Builders of packaging, dispensing and assembly machines need a ready-made axis that carries tooling between stations up to 250 mm apart, with 10 mm of adjustment at each end. They want a covered linear stage driven by a ballscrew, complete with its servomotor, that goes onto a machine bed in one piece.

The stage lies flat in a dry indoor hall and runs two shifts. Crumbs, labels and loose screws fall on it from above, and fitters lean on its cover. It must stay where it is when power fails. A wrong program may drive it into its end at full speed, and it must work afterwards. Routine greasing must not need the covers off.

The customer's payload is a flat plate spanning the stage. It has four M6 screws, 117 mm apart along the travel and 266.5 mm across, and two 5 mm pins, 266.5 mm apart and 11 mm inside one screw pair. The bed is flat within 0.025 mm in 300 mm. Some beds have M6 threads in two rows 108 mm apart, at 120 mm pitch; others use size 8 type I slot nuts in rows 172 mm apart, or toe clamps. A separate 230 V servo drive, with a switched 24 V output, connects through two M23 cables.

| Need | Target or limit |
|---|---|
| Working stroke | at least 270 mm |
| Speed | at least 1,000 mm/s |
| Thrust | 400 N continuous, 850 N peak |
| Payload | 20 kg |
| Position error over the stroke | at most 0.1 mm |
| Holding with power off | 200 N along the travel |
| Length × width × height, with motor | at most 750 × 310 × 135 mm |
| Mass without payload | at most 25 kg |
| Enclosure | IP30 |
| Full-speed end crash, 20 kg aboard | no damage |
| Volume | 300 a year |
| Factory cost, without drive | at most €1,800 |

The designer's answer:

Heights are above the machine bed.

**1. What the duty asks of the drive**

I set the stroke at 300 mm, which leaves 30 mm over the requirement for setting up. A 20 mm lead gives 1,000 mm/s at 3,000 rpm. A 10 mm lead would need 6,000 rpm. A 40 mm lead would need 400 × 0.04 / (2π × 0.9) = 2.8 N m before drag. With 20 mm it is 1.4 N m, or about 1.6 N m with an estimated 0.2 N m of drag. A motor with 2 N m at stall and 620 W covers that, since 1.6 N m at 314 rad/s is about 500 W.

This lead back-drives, so the motor has a power-off brake. Its absolute encoder, which must also count turns, lets the drive set soft limits without switches.

**2. The motor stays in line, and the carriage runs over the coupling**

A 70 mm motor folded beside the 249 mm body would make the stage 124.5 + 70 + 140.5 = 335 mm wide, over the 310 limit. Folded on top, it would reach 104.5 + 70 = 174.5 mm, over the 135 limit. In line it costs only length.

The bearing block and coupling occupy 106 mm inside the motor end. If the carriage stopped short of them, the stage would grow from 671 to 777 mm, over the 750 limit. So the carriage passes above them: the block's top is at 68 mm and the carriage's underside at 70. The nut sits towards the carriage's far end and still clears the block by 10 mm with the bumpers fully pressed.

**3. Two rails with the screw between them**

A single central rail would want the screw's place. It would also take the tipping moment of an off-centre payload across its own 20 mm. Two size 20 rails stand 165 mm apart. With all 20 kg on one wing, the near rail carries 196 × (133 + 82.5) / 165 = 256 N and the other is pulled up with 60 N. The blocks are 116 mm apart along the travel, so peak thrust at the payload face, 850 × 61 mm = 52 N m, puts about 450 N on each pair.

One rail lies against a milled shoulder. The other has 0.5 mm of side room and is set parallel to it.

**4. The payload leaves through the sides**

A slot in the top would lie open to everything that falls. Here the carriage's 12 mm necks pass through a 16 mm slot in each side and carry wings outside the cover. The wing tops stand 1.5 mm above the cover and 1 mm above the end caps, so a flat plate passes over both.

A steel strip, 26 × 0.15 mm, closes each slot and laps 5 mm onto magnets above and below. A ramp lined with PTFE lifts the strip 7.5 mm, it passes under the wing, and acetal guides lay it back. The bends have a 75 mm radius, so the stress is 190,000 × 0.15 / (2 × 75) = 190 MPa. The ends lie between clamp screws and need no holes.

**5. A screw fixed at one end and free at the other**

Two angular-contact bearings at the motor end take thrust both ways. Their housing is 19.4 mm deep for 20 mm of bearing, so the retainer clamps the rings and not the housing. The far bearing slides in its bore. The 449 mm of screw grows 0.15 mm when 30 K warmer, which would load the bearings if both ends were fixed.

A rolled C7 screw may err 0.052 mm in 300 mm, about half the allowance. At the far end of the stroke the nut is 388 mm from the fixed bearings, so warming by 30 K adds 388 × 30 × 0.0000115 = 0.13 mm, and the 0.19 mm together would miss the 0.1 mm allowed. So the screw is a rolled C5, which may err 0.023 mm, and the stage's instructions have the drive's scale and zero both set for a screw 15 K warm. Warming then errs by 0.067 mm either way and the sum is 0.090 mm; with a C7 it would still be 0.119 mm. The scale is 20 × (1 + 15 × 0.0000115) = 20.00345 mm a turn. The zero is set with the screw cold and the carriage at the motor end of its stroke, where the nut is 88 mm from the fixed bearings: that place is entered as 88 × 15 × 0.0000115 = 0.015 mm, counted towards the far end. A C5 costs more than a C7, but the cost of a ground screw is still not justified. With a 13.4 mm core and 465 mm between bearing centres, its first whirling speed is about 7,500 rpm even if both ends are taken as hinged.

Six dowels put both caps and the bearing block on one axis.

**6. Ends meant to survive a wrong program**

Payload, carriage and turning parts amount to about 34 kg at 1 m/s (an estimate), or 17 J. The motor's push adds about 4 J. Four polyurethane bumpers at each end are rated at 4,100 N each over 7 mm: 4 × 4,100 × 0.007 / 2 = 57 J. There is 5 mm of free run before they touch. In such a crash they peak near 10 kN. About a quarter of the moving mass is turning parts, so the screw, nut and bearings see some 3 kN, and the payload's screws and pins some 5.4 kN (estimates).

The bumpers push at 84.5 mm, but the caps are bolted low, at 34 mm. Fully pressed, they pull each M8 bolt with 16.4 × 83 / 32.5 / 2 = 21 kN. The bolts are class 10.9 and have at least 21 mm of thread in the base.

**7. Service through the caps**

Each guide block's grease nipple faces a plugged hole in a cap. The nut is fed from a nipple at the carriage's far end, through a drilling and a sealed bush. Two rollers on the carriage stand 1 mm under the cover and carry it if someone leans there.

**8. Making 300 a year**

- **Base:** extruded 6063-T6, then milled. Its section of about 4,500 mm² weighs 6.5 kg. In cast iron it would weigh 17 kg and take the stage to about 33 kg. Cut from solid plate, it would start at 15.5 kg. The sole is milled first, then both rail beds from it in one set-up.
- **Covers:** extruded 6063-T6, with screw bosses and magnet seats in the section.
- **Carriage:** extruded 6061-T6, sawn and milled, with all block seats cut together.
- **Caps, nut bracket, bearing block, wing covers:** milled 6061-T6. All but the wing covers have bores that need machining in any case.
- **Seal guides:** milled acetal.
- **Rollers, grease bush, bearing spacer:** turned.
- **Bearing retainer and strip clamps:** laser-cut sheet, with the retainer's holes drilled.
- **Seal strips:** cropped from slit coil.

**9. Bought parts**

- Rails with preloaded blocks, the ballscrew with its nut, bearings and locknut
- Jaw coupling, rated 17 N m
- Servomotor with brake, encoder and M23 sockets
- Bumpers, magnet strip, PTFE liner, dowels, steel sleeves, plugs, nipples and screws

**10. Order of assembly**

1. Press the dowels into the base and screw down the rails.
2. Build nut bracket, bearing block, bearings, retainer, spacer, locknut and coupling onto the screw. Leave the nut screws loose.
3. Lower this unit onto its dowels and screw it down.
4. Slide on the guide blocks. Fit the carriage with its liners, bumpers, grease parts and rollers.
5. With the carriage at the motor end, tighten the bracket, then the nut. The nut's flange faces the far end, so a long key reaches its screws.
6. Fit the motor cap and motor, tighten the coupling, then fit the far cap.
7. Fit the side covers and the top cover. They are tight on the motor cap. Their far screws bottom and leave 0.5 mm of play, so a cover's length cannot pull the caps.
8. Lay on the strips, then fit wing covers and seal guides. Clamp one end of each strip, run the carriage through, and clamp the other.
9. Fit plugs and earth screw, then test.

**11. Check against the brief**

- **Stroke:** met, 300 mm against 270 mm, with 5 mm free at each end.
- **Speed:** to be tested. The screw allows it; the motor's torque at 3,000 rpm needs the supplier's curve.
- **Continuous thrust:** to be tested. It needs about 1.6 N m, against 2 N m at stall, a rating the motor's supplier must confirm.
- **Peak thrust:** to be tested. It needs about 3.2 N m from the motor for short periods.
- **Payload:** met as a standing load, with about 260 N on one rail when all of it sits on one wing; size 20 blocks have static ratings above 10 kN each. A tall payload loads the blocks further when it accelerates.
- **Position error:** missed on the worst bed. With the drive set as in section 5, the C5 screw may use 0.023 mm and warming 0.067 mm, 0.090 mm together. A bed bowed by the allowed 0.025 mm in 300 mm also tilts the carriage, which moves the payload face, 61 mm above the screw, by up to 61 × 8 × 0.025 / 300 = 0.041 mm. The total of 0.131 mm is over the 0.1 mm allowed. The drive needs an error table measured on the mounted stage, or the buyer a bed flat within 0.006 mm in 300 mm; the buyer has yet to be asked. The test is made with the screw cold and after a full shift, when it may be at most 30 K warmer.
- **Holding:** to be tested. 200 N asks 0.64 N m of the brake.
- **Size:** met, 671 × 281 × 121.5 mm, within 750 × 310 × 135 mm.
- **Mass:** met, 22 kg against 25 kg.
- **IP30:** to be tested with the 2.5 mm probe, above all round the wings. The 6.6 mm screw holes in the floor rely on the machine bed to close them.
- **End crash:** to be tested. The bumper ratings and the 3 kN on the drive are estimates, to be checked against the suppliers' ratings first.
- **Greasing with the covers on:** met, through the caps, with the carriage run to that end.
- **Fit to payload, bed and cables:** met. The M6 bed screws go in with the top cover off and the carriage run clear of each. A payload plate may overhang the wings by at most 60 mm towards the motor, whose sockets stand higher than the plate's underside.
- **Two shifts:** not shown. The life of screw, bearings, blocks and strips has to be worked out for the buyer's cycle.
- **Volume:** not shown. No piece needs a casting or moulding tool, but four extrusions need dies, and the machining hours for 300 a year must be added up.
- **Cost:** not costed. The extrusions, rolled screw and catalogue parts serve it, but quotes must be set against €1,800 before release.

Weak spots still open:

- The motor's 103 mm length is short for 2 N m with a brake, and must be confirmed before ordering.
- The low cap bolts see more than the bumper force: 21 kN each, against a proof load of 30 kN. The hold of their threads in the base is still to be calculated.
- Away from the carriage, nothing supports the top cover between its ends; leaning there is to be tested. Its sag must be calculated first, and its wall thickened if it would foul the carriage.

To the buyer: you must set the scale and zero for a warm screw in your own drive, as the stage's instructions give them. Without them the screw alone can stray by 0.16 mm, beyond your 0.1 mm. Even with them, a bed bowed by 0.025 mm in 300 mm can bring the error to 0.131 mm, unless your drive also has an error table measured on the mounted stage.

design.py (build123d, millimetres) builds the pieces and their assembly, and ends with product, the parts list, where each made piece names the folder of its shop programs. Its other words: bodies: what moves as one, the first standing still; joins: how the copies of a body hold; joints: a tree, each at 0 in the pose drawn; holds_by: the pair that keeps a setting, or hand, or load; flexible: thin and springy; stops: copies that meet at the end of a range; couples: gears, screws, belts and cables; order: each copy with the way it comes from, and how far; show: about six seconds of the product at work; stands: false if it is held, hung or bolted down; mounted: what a wall, door or bench holds; bends: pressed aside as the other moves; carries: the load of its use; yearly: how many are made in a year; spec: the ratings, loads, sizes and flows of such a product. Part 1 of 2:

FILE: design.py
"""Covered ballscrew linear stage: 300 stroke, 20 lead, inline servo motor with brake."""
from collections import namedtuple
from math import cos, radians, sin, tan

from build123d import *


# Body
LENGTH, SIDE = 536, 124.5  # between the caps; half the width
END = LENGTH / 2
STOCK = 1  # left on the extruded sole and pads for milling
AXIS_Z = 45
LEDGE_Y, LEDGE_Z, BRIM_Z = 119.5, (4.5, 8.5), 11.5  # groove for toe clamps
FLOOR_Z, SEAT_Z, RIB_Y = 8, 18, (10, 40)  # floor, and two ribs under the bearing block
SLOT_Y = 86
MOUNT_Y = 54
TONGUE_Y, TONGUE_Z, TONGUE_PLAY = (114, 116.5), 9.5, 0.3  # the side cover's foot, which lifts out of the base
RAIL_Y, RAIL_Z, BED_Y, SHOULDER_Z = 82.5, 40, 71, 43
RAIL_W, RAIL_H, RAIL_L, RAIL_PITCH = 20, 17.5, 530, 60  # rail 20
SHOULDERS_Y = (RAIL_Y + RAIL_W / 2, -RAIL_Y - RAIL_W / 2 - 0.5)  # the rear rail lies against its shoulder
COVER_Z, COVER_WALL = 104.5, 3
COVER_SCREW, SIDE_SCREW = (109.5, 93.5), (120, 57.5)
END_PLAY = 0.5  # the covers are tight on the motor cap; their far screws bottom, and slide in close holes
COVER_END = END - END_PLAY / 2
FLANK_Y, PROP_Z = 116, (38, 41)  # a rib props the side cover on the base's flank when it is pushed
SIDE_FOOT_Z, GROOVES_Z = 13, (23, 36, 49)
DOWEL_D, DOWEL_L, DOWEL_IN = 6, 20, 12  # they hold both caps and the bearing block on one axis
DOWEL_PRESS, DOWEL_SLIP = 5.98, 6.03  # reamed in the base, and in what slips on
LEAD_IN = 0.5  # chamfer of close fits

# Caps
Cap = namedtuple("Cap", "thick clamp seat hole")  # from the inner face to the strip clamps and the cover screws' seats
MOTOR_CAP, FAR_CAP = Cap(25, 6.5, 10, 4.5), Cap(20, 4.5, 7, 4.2)
CAP_Z, CAP_FOOT_Y, CAP_FOOT_Z, CAP_ROUND = (1.5, 105), 119, 11.5, 2
CREASE_Z, LEAN = 32, 10  # above the crease the outer face leans in
CHANNEL_Z, CHANNEL_DEPTH = (23.5, 36), 1  # for an earth braid
NOTCH_W, SLOT_NOTCH = 9, (16, 6)  # the slots take roll-in nuts
PLUG_D, PLUG_HEAD, PLUG_L = 15, 18, 7
PORT, PORT_SEAT_D, PORT_SEAT_T = (-69, 20), 30, 18
POCKET_W, POCKET_Z, POCKET_T = 72, 85, 8

# Strip seals
STRIP_W, STRIP_Z = 26, 78.5
STRIP_T, STRIP_POINT = 0.15, 3  # clipped corners lead a new strip through the wing
STRIP_LOW, STRIP_HIGH = STRIP_Z - STRIP_W / 2, STRIP_Z + STRIP_W / 2
LIFT, RAMP_ANGLE, RAMP_R, CREST = 7.5, 16, 75, 71  # the strip's way through the wing
RAMP_SLOPE = tan(radians(RAMP_ANGLE))
MAGNET_W, MAGNET_T = 5, 2
CLAMP_L, CLAMP_W, CLAMP_T, CLAMP_PITCH, LOW_CLAMP_Z = 36, 6, 2, 30, 32
CLAMP_X = (-END - MOTOR_CAP.clamp, END + FAR_CAP.clamp)
STRIP_X = (CLAMP_X[0] - CLAMP_W / 2, CLAMP_X[1] + CLAMP_W / 2)
LINER_W, LINER_T, LINER_X = 10, 0.5, (-103, 103)  # the strip slides on it; its ends dive behind the strip's line

# Carriage
CARRIAGE_X, CARRIAGE_L = -20, 216
NOSE = CARRIAGE_L / 2
UNDER_Z, DECK_Z, NECK_Z = RAIL_Z + 30, 97, (73, 85)  # on square blocks 20
NECK_X = (-105, 107)  # the necks meet a cap before a seal guide reaches its strip clamp
WEB_X = 87  # half the web that carries a wing; it stops where the ramp has thinned it to 0.9
WING_Y, WING_Z, WING_R = (126, 140.5), (94, 106), 8
WING_MID = sum(WING_Y) / 2
PAYLOAD_X, PILOT_X, SINK = (-49, 68), 57, 0.75  # holes in the wings, and their chamfer
WING_COVER_SCREW = (27, 136.5)
GUIDE_SCREWS, KEEPER = ((84, 135), (100, 135)), (5.5, 11)
SLEEVE_D, SLEEVE_BORE, SLEEVE_L = 6, 4.2, 14  # takes a guide screw's force; wide, to set the guide to its strip
MIDDLE, GUIDE_Z, GUIDE_GAP, SEAM = 36, 59, 0.7, 0.3  # MIDDLE: half the wing cover
PASSAGE_Y, PASSAGE_Z = SIDE + LIFT + GUIDE_GAP, STRIP_LOW - GUIDE_GAP  # the guides' wall and floor round the strip
RELIEF, FLARE = 0.8, (6, 1.5)  # the wing cover stands back from the guides, whose inner ends flare
BLOCK_X, BLOCK_HOLES = 58, (36, 32)
DECK_Y, BAY_Y, BUMPER_YS, BUMPER_Z = 93, 110, (48, 80), 84.5
BUMPER_D, BUMPER_L, BUMPER_STUD = 25, 25, (6, 12)
BUMPER_STROKE, BUMPER_FORCE = 7, 4100  # from no preload, so the four at one end take 57 J
DECK_X = (NECK_X[0] + BUMPER_L - BUMPER_STROKE, NECK_X[1] - BUMPER_L + BUMPER_STROKE)  # floors of the bumpers' bays
ROLLER_D, ROLLER_W, ROLLER_BORE, ROLLER_Y, PIN_D, PIN_L = 11, 8, 4.2, 50, 4, 30
ROLLER_Z, ROLLER_POCKET = DECK_Z - PIN_D / 2, 10

# Drive
LEAD, SCREW_D, BALL_D = 20, 16, 3.2
JOURNAL_D, JOURNAL_L, STUB_D, STUB_L = 12, 36, 10, 15  # screw end 12
MOTOR_W, MOTOR_L, FLANGE_T, SPIGOT_D, MOTOR_PCD, SHAFT_D, SHAFT_L = 70, 103, 7.5, 60, 75, 11, 23
SOCKET_Y, SOCKET_UP, SOCKET_BACK, ELBOW_BACK = 14.5, 62, 88, 69
RELIEF_BACK, SEAMS_BACK, REAR_SCREWS = 45, (59, 88), ((21, 29.5), (29.5, -21))
MOTOR_X = -END - POCKET_T
HUB_D, HUB_L, HUB_GAP, SPIDER_T = 40, 17, 16, 12  # jaw hub 19
HUB_X = MOTOR_X + SHAFT_L
STUB_X = HUB_X + HUB_GAP + HUB_L - STUB_L + 1
SHOULDER_X = STUB_X + STUB_L + JOURNAL_L
BEARING_D, BEARING_W, LIP_D = 32, 10, 26  # 7201
FAR_BEARING_D, FAR_BEARING_W, CIRCLIP_D = 26, 8, 9.6  # 6000
ABUTMENT_D, ABUTMENT_L = 12.5, 2  # touches its inner ring only
TRACK_L = END - ABUTMENT_L - SHOULDER_X
PAIR_X = SHOULDER_X - 2 * BEARING_W
NIP = 0.6  # the outer rings stand proud by more than their width strays, so that the retainer clamps them
HOUSING_X, HOUSING_L, HOUSING_W, HOUSING_TOP = PAIR_X + NIP, 40, 78, 23
RETAINER_W, RETAINER_T, RETAINER_PCD = 44, 8, 42
SPACER_D, SPACER_BORE, SPACER_L = 18, 12.1, 7
NUT_D, NUT_L, NUT_FLANGE_D, NUT_FLANGE_T, NUT_FLATS, NUT_PCD = 28, 45, 48, 12, 40, 38  # ball nut 16
BRACKET_X = 56  # seat of the nut's flange; it faces away from the bearing block, so that a key reaches its screws
BRACKET_L, BRACKET_W, BRACKET_Z = 36, 60, (-21, UNDER_Z - AXIS_Z)

# Greasing: each nipple faces a plug; the nut is fed from the carriage's far end, through a bush onto its flange's flat
BLOCK_NIPPLE_Z = 64
NUT_NIPPLE_Z = 82
GREASE_X, FLAT_Z = BRACKET_X + 6.5, AXIS_Z + NUT_FLATS / 2  # the nut's grease hole
RING_BORE, RING_CORD, RING_SQUEEZED = 6, 2, 1.55
BUSH_D, BUSH_BORE, BUSH_L, BUSH_GAP = 12, 5, 11, 0.25

X, Y, Z = Vector(1, 0, 0), Vector(0, 1, 0), Vector(0, 0, 1)
BOTH = (-1, 1)
UP, DOWN = (Align.CENTER, Align.CENTER, Align.MIN), (Align.CENTER, Align.CENTER, Align.MAX)
Holes = namedtuple("Holes", "at along d depth pitch", defaults=[0])  # with a pitch: tapped to that depth


def circle_of(pcd, angles=(45, 135, 225, 315)):
    return [(pcd / 2 * cos(radians(a)), pcd / 2 * sin(radians(a))) for a in angles]


def floors(holes):
    return [Vector(p) + holes.along * holes.depth for p in holes.at]


def core(holes):
    """The drilling under a thread."""
    return holes._replace(d=round(holes.d - holes.pitch, 1), depth=holes.depth + 3 * holes.pitch, pitch=0)


def pilot(holes):
    """The drilling under a reamed hole."""
    return holes._replace(d=round(holes.d - 0.2, 1), depth=holes.depth + 1)


# Hole patterns
RAIL_XS = [k * RAIL_PITCH for k in range(-4, 5)]
NUT_CIRCLE = circle_of(NUT_PCD, (-45, 0, 45, 135, 180, 225))
CAP_BOLTS, CAP_SCREWS = [(s * 108, 34) for s in BOTH], [(s * 18, 8.5) for s in BOTH]  # the lower pair
BRACKET_GRID = [(x, s * 22) for x in (9, 27) for s in BOTH]
HOUSING_GRID = [(x, s * 30) for x in (9, 31) for s in BOTH]
HOUSING_DOWELS, CAP_DOWELS = [(HOUSING_L / 2, s * 30) for s in BOTH], [(s * 92, 33) for s in BOTH]

RAIL_TAPS = Holes([(x, s * RAIL_Y, RAIL_Z) for s in BOTH for x in RAIL_XS[::s]], -Z, 5, 13, 0.8)
SEAT_TAPS = Holes([(HOUSING_X + x, y, SEAT_Z) for x, y in HOUSING_GRID], -Z, 6, 12, 1)
SEAT_DOWELS = Holes([(HOUSING_X + x, y, SEAT_Z) for x, y in HOUSING_DOWELS], -Z, DOWEL_PRESS, DOWEL_IN)
END_DOWELS = [Holes([(s * END, *p) for p in CAP_DOWELS], X * -s, DOWEL_PRESS, DOWEL_IN) for s in BOTH]
MOUNT_HOLES = Holes([(x, s * MOUNT_Y, FLOOR_Z) for s in BOTH for x in RAIL_XS[::2 * s]], -Z, 6.6, FLOOR_Z)
BOLT_TAPS = [Holes([(s * END, *p) for p in CAP_BOLTS], X * -s, 8, 28, 1.25) for s in BOTH]
FOOT_TAPS = [Holes([(s * END, *p) for p in CAP_SCREWS], X * -s, 5, 15, 0.8) for s in BOTH]
COVER_TAPS = [Holes([(s * COVER_END, t * COVER_SCREW[0], COVER_SCREW[1]) for t in BOTH], X * -s, 4, 17, 0.7) for s in BOTH]
SIDE_TAPS = [Holes([(s * COVER_END, *SIDE_SCREW)], X * -s, 4, 17, 0.7) for s in BOTH]

BLOCK_SEATS = Holes([(s * BLOCK_X + u * BLOCK_HOLES[0] / 2, t * RAIL_Y + v * BLOCK_HOLES[1] / 2, DECK_Z)
                     for t in BOTH for v in BOTH for s in BOTH for u in BOTH], -Z, 10, 16)
BRACKET_SEATS = Holes([(BRACKET_X - x, y, DECK_Z) for x, y in BRACKET_GRID], -Z, 11, 13)
DECK_HOLES = [seats._replace(d=d, depth=DECK_Z - UNDER_Z) for seats, d in ((BLOCK_SEATS, 5.5), (BRACKET_SEATS, 6.6))]
PAYLOAD_TAPS = Holes([(x, s * WING_MID, WING_Z[1]) for s in BOTH for x in PAYLOAD_X], -Z, 6, 12, 1)
PILOT_HOLES = Holes([(PILOT_X, s * WING_MID, WING_Z[1]) for s in BOTH], -Z, 5, 9)
KEEPER_TAPS = Holes([(t * KEEPER[0], s * ROLLER_Y + t * KEEPER[1], DECK_Z) for s in BOTH for t in BOTH], -Z, 5, 10, 0.8)
GUIDE_HOLES = Holes([(*p, GUIDE_Z) for p in GUIDE_SCREWS], Z, SLEEVE_D - 0.1, WING_Z[0] - GUIDE_Z)
GUIDE_SEATS = GUIDE_HOLES._replace(d=8, depth=GUIDE_HOLES.depth - SLEEVE_L)
WING_COVER_HOLES = GUIDE_HOLES._replace(at=[(s * WING_COVER_SCREW[0], WING_COVER_SCREW[1], GUIDE_Z) for s in BOTH], d=3.4)
GUIDE_TAPS = Holes([(s * x, t * y, WING_Z[0]) for t in BOTH for s in BOTH for x, y, _ in GUIDE_HOLES.at], Z, 3, 7.5, 0.5)
WING_COVER_TAPS = GUIDE_TAPS._replace(at=[(x, t * y, WING_Z[0]) for t in BOTH for x, y, _ in WING_COVER_HOLES.at])
BUMPER_TAPS = [Holes([(x, t * y, BUMPER_Z) for t in BOTH for y in BUMPER_YS[::t]], X * -s, BUMPER_STUD[0], BUMPER_STUD[1] + 2, 1)
               for s, x in zip(BOTH, DECK_X)]
NIPPLE_TAP = Holes([(DECK_X[1], 0, NUT_NIPPLE_Z)], -X, 10, 9, 1)
GREASE_WAY = core(NIPPLE_TAP)._replace(depth=DECK_X[1] - GREASE_X + BUSH_BORE / 2)
BUSH_SEAT = Holes([(GREASE_X, 0, UNDER_Z)], Z, BUSH_D + 0.1, FLAT_Z + BUSH_GAP + BUSH_L - UNDER_Z)
GREASE_DROP = BUSH_SEAT._replace(d=BUSH_BORE, depth=NUT_NIPPLE_Z - UNDER_Z)

NUT_BORE = Holes([(0, 0, 0)], X, NUT_D + 0.2, BRACKET_L)
NUT_TAPS = Holes([(0, *p) for p in NUT_CIRCLE], X, 5, 15, 0.8)
BRACKET_TAPS = Holes([(*p, BRACKET_Z[1]) for p in BRACKET_GRID], -Z, 6, 13, 1)
BEARING_BORE = Holes([(0, 0, 0)], X, BEARING_D, 2 * BEARING_W - NIP)
LIP_BORE = Holes([(0, 0, 0)], X, LIP_D, HOUSING_L)
RETAINER_TAPS = Holes([(0, *p) for p in circle_of(RETAINER_PCD)], X, 4, 13, 0.7)
RETAINER_HOLES = Holes([(*p, RETAINER_T) for p in circle_of(RETAINER_PCD)], -Z, 4.5, RETAINER_T)
HOUSING_SEATS = Holes([(*p, HOUSING_TOP) for p in HOUSING_GRID], -Z, 11, 10)
HOUSING_HOLES = HOUSING_SEATS._replace(d=6.6, depth=HOUSING_TOP + AXIS_Z - SEAT_Z)
SOLE_DOWELS = Holes([(*p, SEAT_Z - AXIS_Z) for p in HOUSING_DOWELS], Z, DOWEL_SLIP, DOWEL_L - DOWEL_IN + 1)

FACE_DOWELS = SOLE_DOWELS._replace(at=[(0, *p) for p in CAP_DOWELS], along=-X)
SPIGOT_BORE = Holes([(-POCKET_T, 0, AXIS_Z)], X, SPIGOT_D, POCKET_T)
MOTOR_TAPS = Holes([(-POCKET_T, y, AXIS_Z + z) for y, z in circle_of(MOTOR_PCD)], X, 5, POCKET_T, 0.8)
PORT_SEAT = Holes([(-MOTOR_CAP.thick, *PORT)], X, PORT_SEAT_D, MOTOR_CAP.thick - PORT_SEAT_T)
PORT_TAP = Holes(floors(PORT_SEAT), X, 16, PORT_SEAT_T, 1.5)
FAR_BORE = Holes([(0, 0, AXIS_Z)], -X, FAR_BEARING_D, 12)  # the bearing floats in it


def plug_holes(thick, places):
    """A spot face in the leaning face and a level hole, in line with the nipples at one height."""
    seats = Holes([(-thick, *p) for p in places], X, PLUG_HEAD + 0.5, round((places[0][1] - CREASE_Z) * tan(radians(LEAN)) + 2, 1))
    return seats, Holes(floors(seats), X, PLUG_D, thick - seats.depth)


def cap_holes(thick, clamp, seat, hole):
    """The holes that both caps have."""
    return {
        "bolt seats": Holes([(-thick, *p) for p in CAP_BOLTS], X, 14, 6),
        "bolts": Holes([(0, *p) for p in CAP_BOLTS], -X, 9, thick),
        "screw seats": Holes([(-thick, *p) for p in CAP_SCREWS], X, 10, thick - 5),
        "screws": Holes([(0, *p) for p in CAP_SCREWS], -X, 5.5, thick),
        "cover seats": Holes([(-thick, s * COVER_SCREW[0], COVER_SCREW[1]) for s in BOTH], X, NOTCH_W, thick - seat),
        "side seats": Holes([(-thick, s * SIDE_SCREW[0], SIDE_SCREW[1]) for s in BOTH], X, NOTCH_W, thick - seat),
        "covers": Holes([(0, s * y, z) for s in BOTH for y, z in (COVER_SCREW, SIDE_SCREW)], -X, hole, thick),
        **dict(zip(("plug seats", "plugs"), plug_holes(thick, [(s * RAIL_Y, BLOCK_NIPPLE_Z) for s in BOTH]))),
        **{f"clamps {s}": Holes([(-clamp, s * SIDE, z + t * CLAMP_PITCH / 2) for z in (LOW_CLAMP_Z, STRIP_Z) for t in BOTH],
                                Y * -s, 3, 7, 0.5) for s in BOTH},
        **{f"earth {s}": Holes([(8.5 - thick, s * SIDE, 16.5)], Y * -s, 5, 10, 0.8) for s in BOTH},
    }


NUT_PLUG_SEAT, NUT_PLUG = plug_holes(FAR_CAP.thick, [(0, NUT_NIPPLE_Z)])


def cap_slope(thick):
    return Plane((-thick, 0, CREASE_Z), x_dir=Y, z_dir=(-cos(radians(LEAN)), 0, sin(radians(LEAN))))


def drill(*groups):
    for holes in groups:
        with Locations(*[Plane(Vector(p), z_dir=holes.along) for p in holes.at]):
            Cylinder(holes.d / 2, holes.depth, align=UP, mode=Mode.SUBTRACT)
        if holes.pitch:
            drill(core(holes))


def ream(*groups):
    drill(*groups, *map(pilot, groups))


def lead_in(holes):
    with Locations(*[Plane(Vector(p), z_dir=holes.along) for p in holes.at]):
        Cone(holes.d / 2 + LEAD_IN, holes.d / 2, LEAD_IN, align=UP, mode=Mode.SUBTRACT)


def mirrored(half):
    return half + [(-u, *rest) for u, *rest in reversed(half)]


def outline(corners):
    """A face through corners (u, v) or (u, v, radius)."""
    with BuildSketch() as sketch:
        with BuildLine():
            Polyline([c[:2] for c in corners], close=True)
        make_face()
        for u, v, radius in (c for c in corners if len(c) == 3):
            fillet(sketch.vertices().sort_by_distance((u, v))[0], radius)
    return sketch.sketch


def strip_way(out, x=0):
    """The four bends that lead the strip over the carriage's ramp, at a distance outside its inner face."""
    half = [(-CREST - LIFT / RAMP_SLOPE, SIDE + out, RAMP_R), (-CREST, SIDE + LIFT + out, RAMP_R)]
    return [(x + u, v, r) for u, v, r in mirrored(half)]


# Made pieces
def base_section():
    slot = mirrored([(-4.1, -STOCK, 0.5), (-4.1, 4.5, 0.5), (-10, 4.5, 0.5), (-10, 6.5, 0.5), (-4.25, 12.25, 1)])  # slot I8
    shoulder, inner, outer, floor = SHOULDERS_Y[0] - STOCK, TONGUE_Y[0] - TONGUE_PLAY, TONGUE_Y[1] + TONGUE_PLAY, TONGUE_Z - 0.5
    return outline(mirrored([
        *[(SLOT_Y + y, z, r) for y, z, r in slot],
        (SIDE, -STOCK, 0.5), (SIDE, LEDGE_Z[0], 0.5), (LEDGE_Y, LEDGE_Z[0], 0.5), (LEDGE_Y, LEDGE_Z[1], 0.5), (SIDE, LEDGE_Z[1], 0.5),
        (SIDE, BRIM_Z, 0.5), (outer, BRIM_Z, 0.5), (outer, floor, 0.5), (inner, floor, 0.5), (inner, BRIM_Z, 0.5),  # groove
        (102, BRIM_Z, 2), (96, 17.5, 2), (89, 17.5, 3), (89, 26, 3), (FLANK_Y, 26, 3), (FLANK_Y, SHOULDER_Z, 2),
        (shoulder, SHOULDER_Z, 0.5), (shoulder, RAIL_Z + STOCK, 0.5), (BED_Y, RAIL_Z + STOCK, 0.5),  # rail bed
        (BED_Y, 26, 2), (77, 26, 3), (77, 17.5, 3), (67.5, FLOOR_Z, 3),
        (RIB_Y[1], FLOOR_Z, 2), (RIB_Y[1], SEAT_Z + STOCK, 0.5), (RIB_Y[0], SEAT_Z + STOCK, 0.5), (RIB_Y[0], FLOOR_Z, 2)]))


def make_base():
    with BuildPart() as base:
        extrude(Plane.YZ * base_section(), END, both=True)
        split(bisect_by=Plane.XY)  # the milled sole
        with Locations((0, sum(SHOULDERS_Y) / 2, RAIL_Z)):
            Box(LENGTH, SHOULDERS_Y[0] - SHOULDERS_Y[1], 5, align=UP, mode=Mode.SUBTRACT)  # rail bed 20
        with Locations((0, 0, SEAT_Z)):
            Box(LENGTH, 2 * RIB_Y[1] + 2, 2 * STOCK, align=UP, mode=Mode.SUBTRACT)
        drill(RAIL_TAPS, SEAT_TAPS, MOUNT_HOLES, *BOLT_TAPS, *FOOT_TAPS)
        ream(SEAT_DOWELS, *END_DOWELS)
    return base.part


def top_cover_section():
    back, lip = SIDE - MAGNET_T, STRIP_HIGH - MAGNET_W
    return outline(mirrored([
        (90, COVER_Z, 40), (SIDE, 93.5, 1.2), (SIDE, STRIP_HIGH, 0.4), (back, STRIP_HIGH), (back, lip, 0.5),
        (back - COVER_WALL, lip, 0.5), (back - COVER_WALL, 92, 1), (114, 93.7, 1), (114, 89, 1.2), (105, 89, 1.2),
        (105, 96.5, 2), (89.5, COVER_Z - COVER_WALL, 37)]))


def make_top_cover():
    with BuildPart() as cover:
        extrude(Plane.YZ * top_cover_section(), COVER_END, both=True)
        drill(*COVER_TAPS)
    return cover.part


def side_cover_section():
    back, lip, inner, prop = SIDE - MAGNET_T, STRIP_LOW + MAGNET_W, SIDE - COVER_WALL, FLANK_Y + 0.5
    grooves = [p for z in GROOVES_Z for p in ((SIDE, z - 1.5), (SIDE - 0.9, z, 0.8), (SIDE, z + 1.5))]
    return outline([
        (SIDE, SIDE_FOOT_Z, 0.5), *grooves, (SIDE, STRIP_LOW, 0.4), (back, STRIP_LOW), (back, lip, 0.5),
        (back - COVER_WALL, lip, 0.5), (back - COVER_WALL, 62, 1), (115.5, 62, 1.2), (115.5, 53, 1.2),
        (inner, 53, 2), (inner, PROP_Z[1], 1), (prop, PROP_Z[1], 1), (prop, PROP_Z[0], 1), (inner, PROP_Z[0], 1), (inner, 15.5, 1),
        (TONGUE_Y[0], 15.5, 1), (TONGUE_Y[0], TONGUE_Z, 0.5), (TONGUE_Y[1], TONGUE_Z, 0.5), (TONGUE_Y[1], SIDE_FOOT_Z, 0.5)])


def make_side_cover():
    with BuildPart() as cover:
        extrude(Plane.YZ * side_cover_section(), COVER_END, both=True)
        drill(*SIDE_TAPS)
    return cover.part


CAP_CROWN = [(SIDE, 97.5, 3), (90, CAP_Z[1], 30)]


def cap_outline():
    low, (wide, high), sunk, inside = CAP_Z[0], SLOT_NOTCH, SIDE - CHANNEL_DEPTH, 4.4
    return outline(mirrored([
        (SLOT_Y - wide / 2, low), (SLOT_Y - wide / 2, high, inside), (SLOT_Y + wide / 2, high, inside), (SLOT_Y + wide / 2, low),
        (CAP_FOOT_Y, low, 2), (CAP_FOOT_Y, CAP_FOOT_Z, inside), (SIDE, CAP_FOOT_Z),
        (SIDE, CHANNEL_Z[0]), (sunk, CHANNEL_Z[0] + 1.5, inside), (sunk, CHANNEL_Z[1] - 1.5, inside), (SIDE, CHANNEL_Z[1]), *CAP_CROWN]))


def cap_wedge(thick):
    """A cap's body with its leaning face and rounded rim; the inner face is at x = 0."""
    with BuildPart() as wedge:
        extrude(Plane.YZ * outline(mirrored([(SIDE, 0), *CAP_CROWN])), thick, dir=-X)
        split(bisect_by=cap_slope(thick), keep=Keep.BOTTOM)
        outer = wedge.faces().filter_by(lambda f: f.normal_at().X < -0.9).edges()
        fillet([e for e in outer if abs(e.center().Y) > 1 or e.center().Z > CREASE_Z + 1], CAP_ROUND)
    return wedge.part


def cap(sizes):
    thick, holes = sizes.thick, cap_holes(*sizes)
    with BuildPart() as body:
        add(cap_wedge(thick))
        extrude(Plane.YZ * cap_outline(), thick, dir=-X, mode=Mode.INTERSECT)
        with Locations([(-thick, s * SIDE, SIDE_SCREW[1]) for s in BOTH]):
            Box(2 * holes["side seats"].depth, 2 * (SIDE - SIDE_SCREW[0]), NOTCH_W, mode=Mode.SUBTRACT)
        drill(*holes.values())
        ream(FACE_DOWELS)
    return body.part


def motor_pocket():
    return outline(mirrored([(POCKET_W / 2, -12), (POCKET_W / 2, POCKET_Z, 6.5)]))


def make_motor_cap():
    with BuildPart() as body:
        add(cap(MOTOR_CAP))
        extrude(Plane.YZ.offset(-POCKET_T) * motor_pocket(), MOTOR_CAP.thick, dir=-X, mode=Mode.SUBTRACT)
        drill(SPIGOT_BORE, MOTOR_TAPS, PORT_SEAT, PORT_TAP)
        lead_in(SPIGOT_BORE)
    return body.part


def make_far_cap():
    with BuildPart() as body:
        add(cap(FAR_CAP))
        drill(FAR_BORE, NUT_PLUG_SEAT, NUT_PLUG)
        lead_in(FAR_BORE)
    return body.part


def ramp(out, ends):
    """Both slopes and the crest between them, at a distance outside the strip's inner face."""
    near, far = ((x, SIDE + LIFT + out - (abs(x) - CREST) * RAMP_SLOPE) for x in ends)
    return [near, *strip_way(out)[1:3], far]


def ramp_plan():
    """The carriage under its wings, seen from above: a lined ramp on each side lifts the strip off the magnets."""
    side = ramp(-LINER_T, NECK_X)
    return outline(side + [(x, -y, *r) for x, y, *r in reversed(side)])


def wing_plan():
    with BuildSketch() as plan:
        RectangleRounded(CARRIAGE_L, 2 * WING_Y[1], WING_R)
    return plan.sketch


def roller_pockets():
    with BuildSketch() as plan:
        with GridLocations(0, 2 * ROLLER_Y, 1, 2):
            RectangleRounded(ROLLER_D + 8, ROLLER_W + 0.6, 3.5)
    return plan.sketch


def pin_slots():
    with BuildSketch() as plan:
        with GridLocations(0, 2 * ROLLER_Y, 1, 2):
            SlotCenterToCenter(PIN_L, PIN_D + 0.1, rotation=90)
    return plan.sketch


def carriage_section():
    web, low, top = SIDE + LIFT, WING_Z[0] - STOCK, WING_Z[1] + STOCK
    return outline(mirrored([
        (107, UNDER_Z - STOCK, 0.5), (109.5, NECK_Z[0], 2), (web, NECK_Z[0], 0.5), (web, low, 0.4),
        (WING_Y[1], low, 0.4), (WING_Y[1], top, 0.5), (WING_Y[0], top, 0.5), (WING_Y[0], NECK_Z[1], 1),
        (DECK_Y, NECK_Z[1], 0.4), (DECK_Y, DECK_Z, 4)]))


def make_carriage():
    with BuildPart() as body:
        extrude(Plane.YZ * carriage_section(), NOSE, both=True)
        extrude(Plane.XY.offset(UNDER_Z) * wing_plan(), WING_Z[1] - UNDER_Z, mode=Mode.INTERSECT)
        with BuildSketch():
            Rectangle(2 * CARRIAGE_L, 3 * SIDE)
            add(ramp_plan(), mode=Mode.SUBTRACT)
        extrude(amount=WING_Z[0], mode=Mode.SUBTRACT)
        with Locations([Plane((x, 0, BUMPER_Z), Y, X * s) for s, x in zip(BOTH, DECK_X)]):
            Box(2 * BAY_Y, 2 * BUMPER_D, BUMPER_L, align=UP, mode=Mode.SUBTRACT)  # bays for the bumpers
        with Locations([Plane((s * WEB_X, t * WING_Y[0], (NECK_Z[1] + WING_Z[0]) / 2), Y, X * s) for s in BOTH for t in BOTH]):
            Box(8, WING_Z[0] - NECK_Z[1], NOSE - WEB_X, align=UP, mode=Mode.SUBTRACT)  # blunt ends on the webs
        extrude(Plane.XY.offset(DECK_Z) * roller_pockets(), -ROLLER_POCKET, mode=Mode.SUBTRACT)
        extrude(Plane.XY.offset(DECK_Z) * pin_slots(), -PIN_D, mode=Mode.SUBTRACT)
        drill(BLOCK_SEATS, BRACKET_SEATS, *DECK_HOLES, PAYLOAD_TAPS, KEEPER_TAPS,
              GUIDE_TAPS, WING_COVER_TAPS, *BUMPER_TAPS, NIPPLE_TAP, GREASE_WAY, BUSH_SEAT, GREASE_DROP)
        ream(PILOT_HOLES)
        chamfer(body.edges().group_by(Axis.Z)[-1].filter_by(lambda e: e.is_closed), SINK)
    return body.part


def guide_plan():
    inner = SIDE + GUIDE_GAP
    return outline([(MIDDLE, inner), (NOSE, inner, 0.5), (NOSE, WING_Y[1], WING_R), (MIDDLE, WING_Y[1])])


def guide_channel():
    mouth = [(MIDDLE - FLARE[0], PASSAGE_Y + 2 * FLARE[1]), (MIDDLE + FLARE[0], PASSAGE_Y, 20)]
    return outline([(mouth[0][0], SIDE - 9), *mouth, *strip_way(GUIDE_GAP)[2:], (NOSE + 3, SIDE + GUIDE_GAP), (NOSE + 3, SIDE - 9)])


def make_left_seal_guide():
    """Its nose lays the strip back on the magnets; its floor closes the passage from below."""
    with BuildPart() as guide:
        extrude(Plane.XY.offset(GUIDE_Z) * guide_plan(), WING_Z[0] - GUIDE_Z, dir=Z)
        extrude(Plane.XY.offset(PASSAGE_Z) * guide_channel(), 2 * STRIP_W, dir=Z, mode=Mode.SUBTRACT)
        drill(GUIDE_SEATS, GUIDE_HOLES)
    return guide.part


def make_right_seal_guide():
    return make_left_seal_guide().mirror(Plane.YZ)


def wing_cover_section():
    inner, wall, floor = WING_Y[0], PASSAGE_Y + RELIEF, PASSAGE_Z
    return outline([(inner, GUIDE_Z), (WING_Y[1], GUIDE_Z), (WING_Y[1], WING_Z[0]), (wall, WING_Z[0]), (wall, floor), (inner, floor)])


def make_wing_cover():
    with BuildPart() as cover:
        extrude(Plane.YZ * wing_cover_section(), MIDDLE - SEAM, both=True)
        drill(WING_COVER_HOLES)
    return cover.part


def make_seal_strip():
    """As it lies when fitted: the wave is elastic, and travels with the carriage. Its ends slide under the clamps, between their screws."""
    inner, outer = ([(STRIP_X[0], SIDE + t), *strip_way(t, CARRIAGE_X), (STRIP_X[1], SIDE + t)] for t in (0, STRIP_T))
    with BuildPart() as strip:
        extrude(outline(inner + outer[::-1]), STRIP_W / 2, both=True)
        corners = strip.edges().filter_by(Axis.Y).group_by(Axis.X)
        chamfer(corners[0] + corners[-1], STRIP_POINT)
    return strip.part


def make_strip_clamp():
    with BuildPart() as clamp:
        with BuildSketch():
            RectangleRounded(CLAMP_W, CLAMP_L, 0.5)
            with GridLocations(0, CLAMP_PITCH, 1, 2):
                Circle(3.3 / 2, mode=Mode.SUBTRACT)
        extrude(amount=CLAMP_T)
    return clamp.part


def make_nut_bracket():
    """Nut housing 16."""
    with BuildPart() as bracket:
        with Locations((BRACKET_L / 2, 0, BRACKET_Z[0])):
            Box(BRACKET_L, BRACKET_W, BRACKET_Z[1] - BRACKET_Z[0], align=UP)
        drill(NUT_BORE, NUT_TAPS, BRACKET_TAPS)
    return bracket.part


def make_bearing_block():
    """Housing seat 7201, for a matched pair set back to back."""
    with BuildPart() as block:
        with Locations((HOUSING_L / 2, 0, HOUSING_TOP)):
            Box(HOUSING_L, HOUSING_W, HOUSING_HOLES.depth, align=DOWN)
        drill(BEARING_BORE, LIP_BORE, RETAINER_TAPS, HOUSING_SEATS, HOUSING_HOLES)
        ream(SOLE_DOWELS)
        lead_in(BEARING_BORE)
    return block.part


def retainer_face():
    with BuildSketch() as face:
        RectangleRounded(RETAINER_W, RETAINER_W, 4)
        Circle(LIP_D / 2, mode=Mode.SUBTRACT)
    return face.sketch


def make_bearing_retainer():
    with BuildPart() as plate:
        extrude(retainer_face(), RETAINER_T)
        drill(RETAINER_HOLES)
    return plate.part


def tube(outer, bore, length):
    with BuildPart() as ring:
        Cylinder(outer / 2, length, align=UP)
        Hole(bore / 2)
    return ring.part


def stepped(start, *steps):
    """A round piece along z from start, of steps (diameter, length)."""
    with BuildPart() as shaft:
        for d, length in steps:
            with Locations((0, 0, start)):
                Cylinder(d / 2, length, align=UP)
            start += length
    return shaft.part


def make_bearing_spacer():
    return tube(SPACER_D, SPACER_BORE, SPACER_L)


def make_cover_roller():
    return tube(ROLLER_D, ROLLER_BORE, ROLLER_W)


def make_grease_bush():
    with BuildPart() as bush:
        Cylinder(BUSH_D / 2, BUSH_L, align=UP)
        with Locations((0, 0, BUSH_L)):
            CounterBoreHole(BUSH_BORE / 2, RING_BORE / 2 + RING_CORD, RING_SQUEEZED - BUSH_GAP)
    return bush.part


# Bought parts; guides, screw and coupling have catalogue sizes
RAIL_SEATS = Holes([(x, 0, RAIL_H) for x in RAIL_XS], -Z, 9.5, 8.5)
BLOCK_TAPS = Holes([(s * BLOCK_HOLES[0] / 2, t * BLOCK_HOLES[1] / 2, UNDER_Z - RAIL_Z) for s in BOTH for t in BOTH], -Z, 5, 6.5, 0.8)
GREASE_TAP = Holes([(0, NUT_FLATS / 2, BRACKET_X - GREASE_X)], -Y, 6, 6.5, 1)
HUB_SEAT = Holes([(14, HUB_D / 2, -HUB_L / 2)], -Y, 10.5, 15)
HUB_TAP = Holes([(x, -0.5, z) for x, _, z in HUB_SEAT.at], -Y, 6, 16, 1)
JAW_L = (HUB_GAP + SPIDER_T) / 2


def rail_section():
    w = RAIL_W / 2
    return outline(mirrored([(w - 0.5, 0), (w, 0.5), (w, 4.5), (6.5, 8), (6.5, 10), (w, 13.5), (w, 15.5), (w - 2, RAIL_H)]))


def make_rail():
    with BuildPart() as rail:
        extrude(Plane.YZ * rail_section(), RAIL_L / 2, both=True)
        drill(RAIL_SEATS, RAIL_SEATS._replace(d=6, depth=RAIL_H))
    return rail.part


def make_guide_block():
    top = UNDER_Z - RAIL_Z
    with BuildPart() as block:
        with Locations((0, 0, 4.6)):
            Box(50.5, 44, top - 4.6, align=UP)
            Box(77.5, 42, top - 5.6, align=UP)  # ball returns and wipers
        with BuildSketch(Plane.YZ):
            add(rail_section())
            offset(amount=0.03, kind=Kind.INTERSECTION)
        extrude(amount=40, both=True, mode=Mode.SUBTRACT)
        with Locations(Plane((38, 0, BLOCK_NIPPLE_Z - RAIL_Z), z_dir=X)):
            add(nipple())
        drill(BLOCK_TAPS)
    return block.part


def make_ball_screw():
    """Its shoulder for the fixed bearings is at z = 0."""
    with BuildPart() as track:
        with BuildSketch(Plane.XZ):
            with Locations((SCREW_D / 2 + 0.3, 0)):
                Circle(BALL_D / 2)
        sweep(path=Edge.make_helix(LEAD, LEAD, SCREW_D / 2 + 0.3), is_frenet=True)
    with BuildPart() as screw:
        add(stepped(STUB_X - SHOULDER_X, (STUB_D, STUB_L), (JOURNAL_D, JOURNAL_L), (SCREW_D, TRACK_L), (ABUTMENT_D, ABUTMENT_L),
                    (STUB_D + 0.01, FAR_BEARING_W), (CIRCLIP_D, 1.1), (STUB_D, 2)))  # shaft seat 6000, m5
        rims = screw.edges().filter_by(GeomType.CIRCLE).group_by(Axis.Z)
        chamfer([rims[k].sort_by(SortBy.RADIUS)[-1] for k in (0, 1, -1)], LEAD_IN)
        with Locations([(0, 0, z) for z in range(7, int(TRACK_L) - LEAD, LEAD)]):
            add(track.part, rotation=(0, 0, 90), mode=Mode.SUBTRACT)
    return screw.part


def make_ball_nut():
    with BuildPart() as nut:
        with BuildSketch():
            Circle(NUT_FLANGE_D / 2)
            Rectangle(NUT_FLANGE_D, NUT_FLATS, mode=Mode.INTERSECT)
            with Locations(NUT_CIRCLE):
                Circle(5.5 / 2, mode=Mode.SUBTRACT)
        extrude(amount=-NUT_FLANGE_T)
        Cylinder(NUT_D / 2, NUT_L, align=UP)
        Hole(SCREW_D / 2)
        drill(GREASE_TAP, Holes(GREASE_TAP.at, -Y, 2, NUT_FLATS / 2))
    return nut.part


def nipple():
    """Funnel type, DIN 3405: a pointed nozzle reaches it through the caps."""
    with BuildPart() as funnel:
        add(stepped(0, (7.5, 5), (6, 5)))
        with Locations((0, 0, 10)):
            Cone(1, 2.5, 1, align=DOWN, mode=Mode.SUBTRACT)
    return funnel.part


def make_grease_nipple():
    with BuildPart() as fitting:
        with BuildSketch():
            RegularPolygon(11 / 2, 6, major_radius=False)
        extrude(amount=4)
        Cylinder(NIPPLE_TAP.d / 2, 6, align=DOWN)
        add(nipple())
        Hole(1)
    return fitting.part


def make_bumper():
    """Bonded to a steel disc with a stud; the disc seats at z = 0."""
    with BuildPart() as bumper:
        add(stepped(-BUMPER_STUD[1], BUMPER_STUD, (BUMPER_D, BUMPER_L)))
        fillet(bumper.edges().sort_by(Axis.Z)[-1], 1.5)
    return bumper.part


def make_circlip():
    with BuildPart() as clip:
        add(tube(13.2, CIRCLIP_D, 1))
        with Locations((6, 0, 0)):
            Box(6, 1.5, 3, mode=Mode.SUBTRACT)
    return clip.part


def make_locknut():
    with BuildPart() as nut:
        add(tube(22, JOURNAL_D, 8))
        Box(19, 19, 8, align=UP, mode=Mode.INTERSECT)
    return nut.part


def spider_section():
    with BuildSketch() as star:
        Rectangle(HUB_D, 8, rotation=45)
        Rectangle(HUB_D, 8, rotation=-45)
        Circle(12)
    return star.sketch


def make_spider():
    with BuildPart() as spider:
        add(tube(HUB_D, 18, SPIDER_T))
        extrude(spider_section(), SPIDER_T, mode=Mode.INTERSECT)
    return spider.part


def make_coupling_hub(bore, jaws):
    """Jaw hub 19, slit, with a clamp screw across the slit."""
    with BuildPart() as hub:
        with BuildSketch():
            Circle(HUB_D / 2)
            add(spider_section(), mode=Mode.SUBTRACT)
        extrude([f for f in hub.pending_faces if abs(f.center().dot(jaws)) > 1], JAW_L)
        Cylinder(HUB_D / 2, HUB_L, align=DOWN)
        Hole(bore / 2)
        with Locations((HUB_D / 2, 0, -2)):
            Box(HUB_D, 1, HUB_L, align=DOWN, mode=Mode.SUBTRACT)
        drill(HUB_SEAT, HUB_SEAT._replace(d=6.6, depth=HUB_D / 2), HUB_TAP)
    return hub.part


def make_servo_motor():
    """The flange's seat is at z = 0, the shaft points to +z and the sockets stand on +y."""
    half = MOTOR_W / 2
    with BuildPart() as motor:
        with BuildSketch() as square:
            RectangleRounded(MOTOR_W, MOTOR_W, 5)
        extrude(amount=-MOTOR_L)
        for back in SEAMS_BACK:  # seams of stator, brake housing and encoder cover
            with BuildSketch(Plane.XY.offset(-back)):
                add(square.sketch)
                RectangleRounded(MOTOR_W - 0.8, MOTOR_W - 0.8, 4.6, mode=Mode.SUBTRACT)
            extrude(amount=-0.5, mode=Mode.SUBTRACT)
        with BuildSketch(Plane.XY.offset(-FLANGE_T)):  # room for the flange screws
            with GridLocations(MOTOR_W, MOTOR_W, 2, 2):
                RectangleRounded(28, 28, 5)
        extrude(amount=FLANGE_T - RELIEF_BACK, mode=Mode.SUBTRACT)
        with BuildSketch(Plane.XY.offset(-FLANGE_T)):  # flutes along the stator
            Polygon((half, 7.5), (half, 14), (half - 2, 12.5), align=None)
            mirror(about=Plane.XZ)
            mirror(about=Plane.YZ)
        extrude(amount=FLANGE_T - SEAMS_BACK[0], mode=Mode.SUBTRACT)
        Cylinder(SPIGOT_D / 2 - 0.01, 2.5, align=UP)
        drill(Holes([(*p, 0) for p in circle_of(MOTOR_PCD)], -Z, 5.8, FLANGE_T), Holes([(0, 0, 2.5)], -Z, SHAFT_D + 0.1, 33))
        with Locations([Plane((s * x, y, -MOTOR_L), z_dir=-Z) for s in BOTH for x, y in REAR_SCREWS]):
            add(dome_head(6, 2))
        with Locations([(s * SOCKET_Y, half, -ELBOW_BACK) for s in BOTH]):
            add(socket_elbow())
    return motor.part


def socket_elbow():
    up, back = SOCKET_UP - MOTOR_W / 2, SOCKET_BACK - ELBOW_BACK
    with BuildPart() as elbow:
        with BuildSketch(Plane.ZX):
            RectangleRounded(26, 26, 3)
        extrude(amount=2.5)
        with Locations([Plane((s * 10, 2.5, t * 10), z_dir=Y) for s in BOTH for t in BOTH]):
            add(dome_head(4.6, 1.8))
        with Locations(Plane.ZX):
            add(stepped(0, (22, 8), (20.5, 1), (23, up - 8)))
        with Locations(Plane((0, 13, 0), z_dir=(0, 4, -1))):  # seam of the elbow's cap
            add(tube(26, 22, 0.5), mode=Mode.SUBTRACT)
        with Locations([Plane((s * 11.3, 13, -5), z_dir=Y) for s in BOTH]):  # its screw bosses
            add(dome_head(5, 2).moved(Pos(0, 0, 16)))
            Cylinder(2.5, 16, align=UP)
        with Locations((0, up, 0)):
            add(stepped(-back, (27, 11), (24, 20)))
        with Locations((0, up, 3 - back)):  # grip flutes
            with PolarLocations(13.5, 24):
                Box(1, 1.2, 8, align=UP, mode=Mode.SUBTRACT)
        with Locations((0, up + 13.5, 1 - back)):  # index lug for the plug
            Box(3, 2, 4, align=UP)
    return elbow.part


def make_socket(pins, pin_d):
    """The M23 shell with its insert and pins."""
    with BuildPart() as socket:
        add(stepped(0, (27, 1.5), (24, 1), (26, 1.5), (24.5, 6), (23, 6)))
        drill(Holes([(0, 0, 16)], -Z, 20.5, 10))
        with Locations((0, 0, 10)):  # flats of the quick lock
            with PolarLocations(11.9, 3):
                Box(2, 10, 6, align=UP, mode=Mode.SUBTRACT)
        with PolarLocations(6.5, pins):
            Cylinder(pin_d / 2, 14, align=UP)
    return socket.part


def dome_head(d, high):
    with BuildPart() as head:
        Cylinder(d / 2, high, align=UP)
        fillet(head.edges().sort_by(Axis.Z)[-1], 0.7 * high)
        with BuildSketch(Plane.XY.offset(high)):
            RegularPolygon(0.18 * d, 6)
        extrude(amount=-0.6 * high, mode=Mode.SUBTRACT)
    return head.part


def make_button_screw(length):
    """ISO 7380 M5."""
    with BuildPart() as screw:
        add(dome_head(9.5, 2.75))
        Cylinder(2.5, length, align=DOWN)
    return screw.part


def make_cap_screw(d, length):
    """ISO 4762."""
    head, key = {3: (5.5, 2.5), 4: (7, 3), 5: (8.5, 4), 6: (10, 5), 8: (13, 6)}[d]
    with BuildPart() as screw:
        add(stepped(-length, (d, length), (head, d)))
        chamfer(screw.edges().sort_by(Axis.Z)[-1], 0.08 * d)
        with BuildSketch(Plane.XY.offset(d)):
            RegularPolygon(key / 2, 6, major_radius=False)
        extrude(amount=-0.55 * d, mode=Mode.SUBTRACT)
    return screw.part


def make_earth_screw():
    """ISO 7045 M5x8."""
    with BuildPart() as screw:
        add(stepped(-8, (5, 8), (9.5, 3.7)))
        fillet(screw.edges().sort_by(Axis.Z)[-1], 2)
        with BuildSketch(Plane.XY.offset(3.7)):
            Rectangle(4.9, 1, rotation=45)
            Rectangle(4.9, 1, rotation=-45)
        extrude(amount=-2.4, mode=Mode.SUBTRACT)
    return screw.part


def make_earth_washer():
    with BuildPart() as washer:
        add(tube(10, 5.3, 1))
        with PolarLocations(5, 12):
            Box(2.4, 0.8, 3, mode=Mode.SUBTRACT)
    return washer.part


def make_ramp_liner():
    inner, outer = (ramp(out, LINER_X) for out in (-LINER_T, 0))
    with BuildPart() as liner:
        extrude(outline(inner + outer[::-1]), LINER_W, dir=Z)
    return liner.part


def make_access_plug():
    with BuildPart() as plug:
        add(stepped(-PLUG_L, (PLUG_D - 0.4, PLUG_L), (PLUG_HEAD, 1)))
        with Locations([(0, 0, z - PLUG_L) for z in (0, 2)]):  # barbs on four fingers
            Cone(PLUG_D / 2 - 0.2, PLUG_D / 2 + 0.3, 2, align=UP)
        Cylinder(PLUG_D / 2 - 1.2, PLUG_L, align=DOWN, mode=Mode.SUBTRACT)
        with PolarLocations(PLUG_D / 2, 4):
            Box(4, 1, PLUG_L, align=DOWN, mode=Mode.SUBTRACT)
    return plug.part


def make_port_plug():
    with BuildPart() as plug:
        add(stepped(-8, (PORT_TAP.d, 8), (20, 3)))
        chamfer(plug.edges().sort_by(Axis.Z)[-1], 0.6)
        with Locations((0, 0, 3)):
            Box(15, 2, 4, rotation=(0, 0, -30), mode=Mode.SUBTRACT)
    return plug.part


def place(at, way):
    """Puts a piece's z along way, with its x level."""
    return Location(Plane(Vector(at), x_dir=Z.cross(way) if abs(way.Z) < 1 else X, z_dir=way))


def on_axis(x, way=X):
    return place((x, 0, AXIS_Z), way)


def seated(holes):
    return [place(p, -holes.along) for p in floors(holes)]


def over(holes, grip):
    return [place(Vector(p) - holes.along * grip, -holes.along) for p in holes.at]

# Socket screws are class 10.9; every screw but the earth screw goes in with medium threadlocker.
# Retainer screws take 2 N m crosswise, clamp screws 0.3 N m. Nut and bracket screws are tightened last, at the motor end of the stroke.
CAP_SCREW_SIZES = {
    "Rail screw": (5, 20), "Nut screw": (5, 25), "Retainer screw": (4, 20), "Housing screw": (6, 50), "Hub screw": (6, 16),
    "Block screw": (5, 16), "Bracket screw": (6, 25), "Cap bolt": (8, 40), "Motor screw": (5, 16), "Far screw": (4, 25),
    "Cover screw": (4, 25), "Side screw": (4, 25), "Guide screw": (3, 20), "Wing cover screw": (3, 40), "Clamp screw": (3, 8)}

if __name__ == "__main__":
    screws = {name: make_cap_screw(*size) for name, size in CAP_SCREW_SIZES.items()}
    slide, housing, bracket = Pos(CARRIAGE_X, 0, 0), Pos(HOUSING_X, 0, AXIS_Z), Location((CARRIAGE_X + BRACKET_X, 0, AXIS_Z), (0, 0, 180))
    motor_end, far_end, sides = Pos(-END, 0, 0), Location((END, 0, 0), (0, 0, 180)), (Rot(0, 0, 180), Rot(0, 0, 0))
    motor_holes, far_holes, covers = cap_holes(*MOTOR_CAP), cap_holes(*FAR_CAP), Pos(COVER_END - END, 0, 0)
    caps = ((motor_end, motor_holes), (far_end, far_holes))
    rails = [Pos(0, s * RAIL_Y, RAIL_Z) for s in BOTH]
    hubs = on_axis(HUB_X), on_axis(HUB_X + HUB_GAP, -X)
    clamps = [place((x, s * (SIDE + STRIP_T), STRIP_Z), Y * s) for s in BOTH for x in CLAMP_X]
    clamps.append(place((CLAMP_X[0], -SIDE, LOW_CLAMP_Z), -Y))  # over the braid's channel
    guide_seats = [slide * at for at in over(GUIDE_TAPS, SLEEVE_L)]
    magnets = [Pos(0, s * (SIDE - MAGNET_T / 2), STRIP_Z + t * (STRIP_W - MAGNET_W) / 2) for t in BOTH for s in BOTH]
    assembly = Compound(children=[
        Location() * make_base(),  # Base-1
        *[at * stepped(0, (DOWEL_D, DOWEL_L)) for holes in (*END_DOWELS, SEAT_DOWELS) for at in seated(holes)],  # Dowel
        *[at * make_rail() for at in rails],  # Rail
        *[at * seat * screws["Rail screw"] for at in rails for seat in seated(RAIL_SEATS)],  # Rail screw
        *[slide * at * turn * Pos(BLOCK_X, 0, 0) * make_guide_block() for at in rails for turn in sides],  # Guide block
        on_axis(SHOULDER_X) * make_ball_screw(),  # Ball screw-1
        on_axis(CARRIAGE_X + BRACKET_X, -X) * make_ball_nut(),  # Ball nut-1
        bracket * make_nut_bracket(),  # Nut bracket-1
        *[bracket * at * screws["Nut screw"] for at in over(NUT_TAPS, NUT_FLANGE_T)],  # Nut screw
        housing * make_bearing_block(),  # Bearing block-1
        *[housing * at * screws["Housing screw"] for at in seated(HOUSING_SEATS)],  # Housing screw
        *[on_axis(PAIR_X + x) * tube(18.4, JOURNAL_D, BEARING_W) for x in (0, BEARING_W)],  # Fixed bearing inner
        *[on_axis(PAIR_X + x) * tube(BEARING_D, 18.5, BEARING_W) for x in (0, BEARING_W)],  # Fixed bearing outer
        on_axis(PAIR_X, -X) * make_bearing_retainer(),  # Bearing retainer-1
        *[housing * at * screws["Retainer screw"] for at in over(RETAINER_TAPS, RETAINER_T + NIP)],  # Retainer screw
        on_axis(PAIR_X, -X) * make_bearing_spacer(),  # Bearing spacer-1
        on_axis(PAIR_X - SPACER_L, -X) * make_locknut(),  # Locknut-1
        on_axis(END) * tube(15.1, STUB_D, FAR_BEARING_W),  # Far bearing inner-1
        on_axis(END) * tube(FAR_BEARING_D, 15.2, FAR_BEARING_W),  # Far bearing outer-1
        on_axis(END + FAR_BEARING_W) * make_circlip(),  # Circlip-1
        hubs[0] * make_coupling_hub(SHAFT_D, X),  # Motor hub-1
        hubs[1] * make_coupling_hub(STUB_D, Y),  # Screw hub-1
        on_axis(HUB_X + JAW_L, -X) * make_spider(),  # Spider-1
        *[at * seated(HUB_SEAT)[0] * screws["Hub screw"] for at in hubs],  # Hub screw
        slide * make_carriage(),  # Carriage-1
        *[slide * turn * Pos(0, 0, STRIP_Z - LINER_W / 2) * make_ramp_liner() for turn in sides],  # Ramp liner
        *[slide * at * screws["Block screw"] for at in seated(BLOCK_SEATS)],  # Block screw
        *[slide * at * screws["Bracket screw"] for at in seated(BRACKET_SEATS)],  # Bracket screw
        *[slide * at * make_bumper() for taps in BUMPER_TAPS for at in over(taps, 0)],  # Bumper
        slide * over(NIPPLE_TAP, 0)[0] * make_grease_nipple(),  # Grease nipple-1
        slide * seated(BUSH_SEAT)[0] * make_grease_bush(),  # Grease bush-1
        slide * Pos(GREASE_X, 0, FLAT_Z + RING_SQUEEZED / 2) * Torus((RING_BORE + RING_CORD) / 2, RING_CORD / 2),  # Grease seal-1
        *[slide * place((0, s * ROLLER_Y - ROLLER_W / 2, ROLLER_Z), Y) * make_cover_roller() for s in BOTH],  # Cover roller
        *[slide * place((0, s * ROLLER_Y - PIN_L / 2, ROLLER_Z), Y) * stepped(0, (PIN_D, PIN_L)) for s in BOTH],  # Roller pin
        *[slide * at * make_button_screw(8) for at in over(KEEPER_TAPS, 0)],  # Keeper screw
        motor_end * make_motor_cap(),  # Motor cap-1
        far_end * make_far_cap(),  # Far cap-1
        *[end * at * screws["Cap bolt"] for end, holes in caps for at in seated(holes["bolt seats"])],  # Cap bolt
        *[end * at * make_button_screw(16) for end, holes in caps for at in seated(holes["screw seats"])],  # Cap screw
        on_axis(MOTOR_X) * make_servo_motor(),  # Servo motor-1
        on_axis(MOTOR_X) * stepped(-30, (SHAFT_D, 30 + SHAFT_L)),  # Motor shaft-1
        place((MOTOR_X - SOCKET_BACK, -SOCKET_Y, AXIS_Z + SOCKET_UP), -X) * make_socket(8, 2),  # Power socket-1
        place((MOTOR_X - SOCKET_BACK, SOCKET_Y, AXIS_Z + SOCKET_UP), -X) * make_socket(12, 1),  # Feedback socket-1
        *[motor_end * at * tube(10, 5.3, 1) for at in over(MOTOR_TAPS, FLANGE_T)],  # Motor washer
        *[motor_end * at * screws["Motor screw"] for at in over(MOTOR_TAPS, FLANGE_T + 1)],  # Motor screw
        *[covers * turn * make_side_cover() for turn in sides],  # Side cover
        covers * make_top_cover(),  # Top cover-1
        *[covers * at * Box(LENGTH - 1, MAGNET_T, MAGNET_W) for at in magnets],  # Magnet strip
        *[motor_end * at * screws["Side screw"] for at in seated(motor_holes["side seats"])],  # Side screw
        *[motor_end * at * screws["Cover screw"] for at in seated(motor_holes["cover seats"])],  # Cover screw
        *[far_end * place(Vector(p) - X * (FAR_CAP.seat + END_PLAY), -X) * screws["Far screw"] for p in far_holes["covers"].at],  # Far screw
        *[Location((0, 0, STRIP_Z), (turn, 0, 0)) * make_seal_strip() for turn in (180, 0)],  # Seal strip
        *[slide * turn * make_left_seal_guide() for turn in sides],  # Left seal guide
        *[slide * turn * make_right_seal_guide() for turn in sides],  # Right seal guide
        *[slide * turn * make_wing_cover() for turn in sides],  # Wing cover
        *[at * Pos(0, 0, -SLEEVE_L) * tube(SLEEVE_D, SLEEVE_BORE, SLEEVE_L) for at in guide_seats],  # Guide sleeve
        *[at * tube(7, 3.2, 0.5) for at in guide_seats],  # Guide washer
        *[at * Pos(0, 0, 0.5) * screws["Guide screw"] for at in guide_seats],  # Guide screw
        *[slide * at * screws["Wing cover screw"] for at in over(WING_COVER_TAPS, WING_COVER_HOLES.depth)],  # Wing cover screw
        *[at * make_strip_clamp() for at in clamps],  # Strip clamp
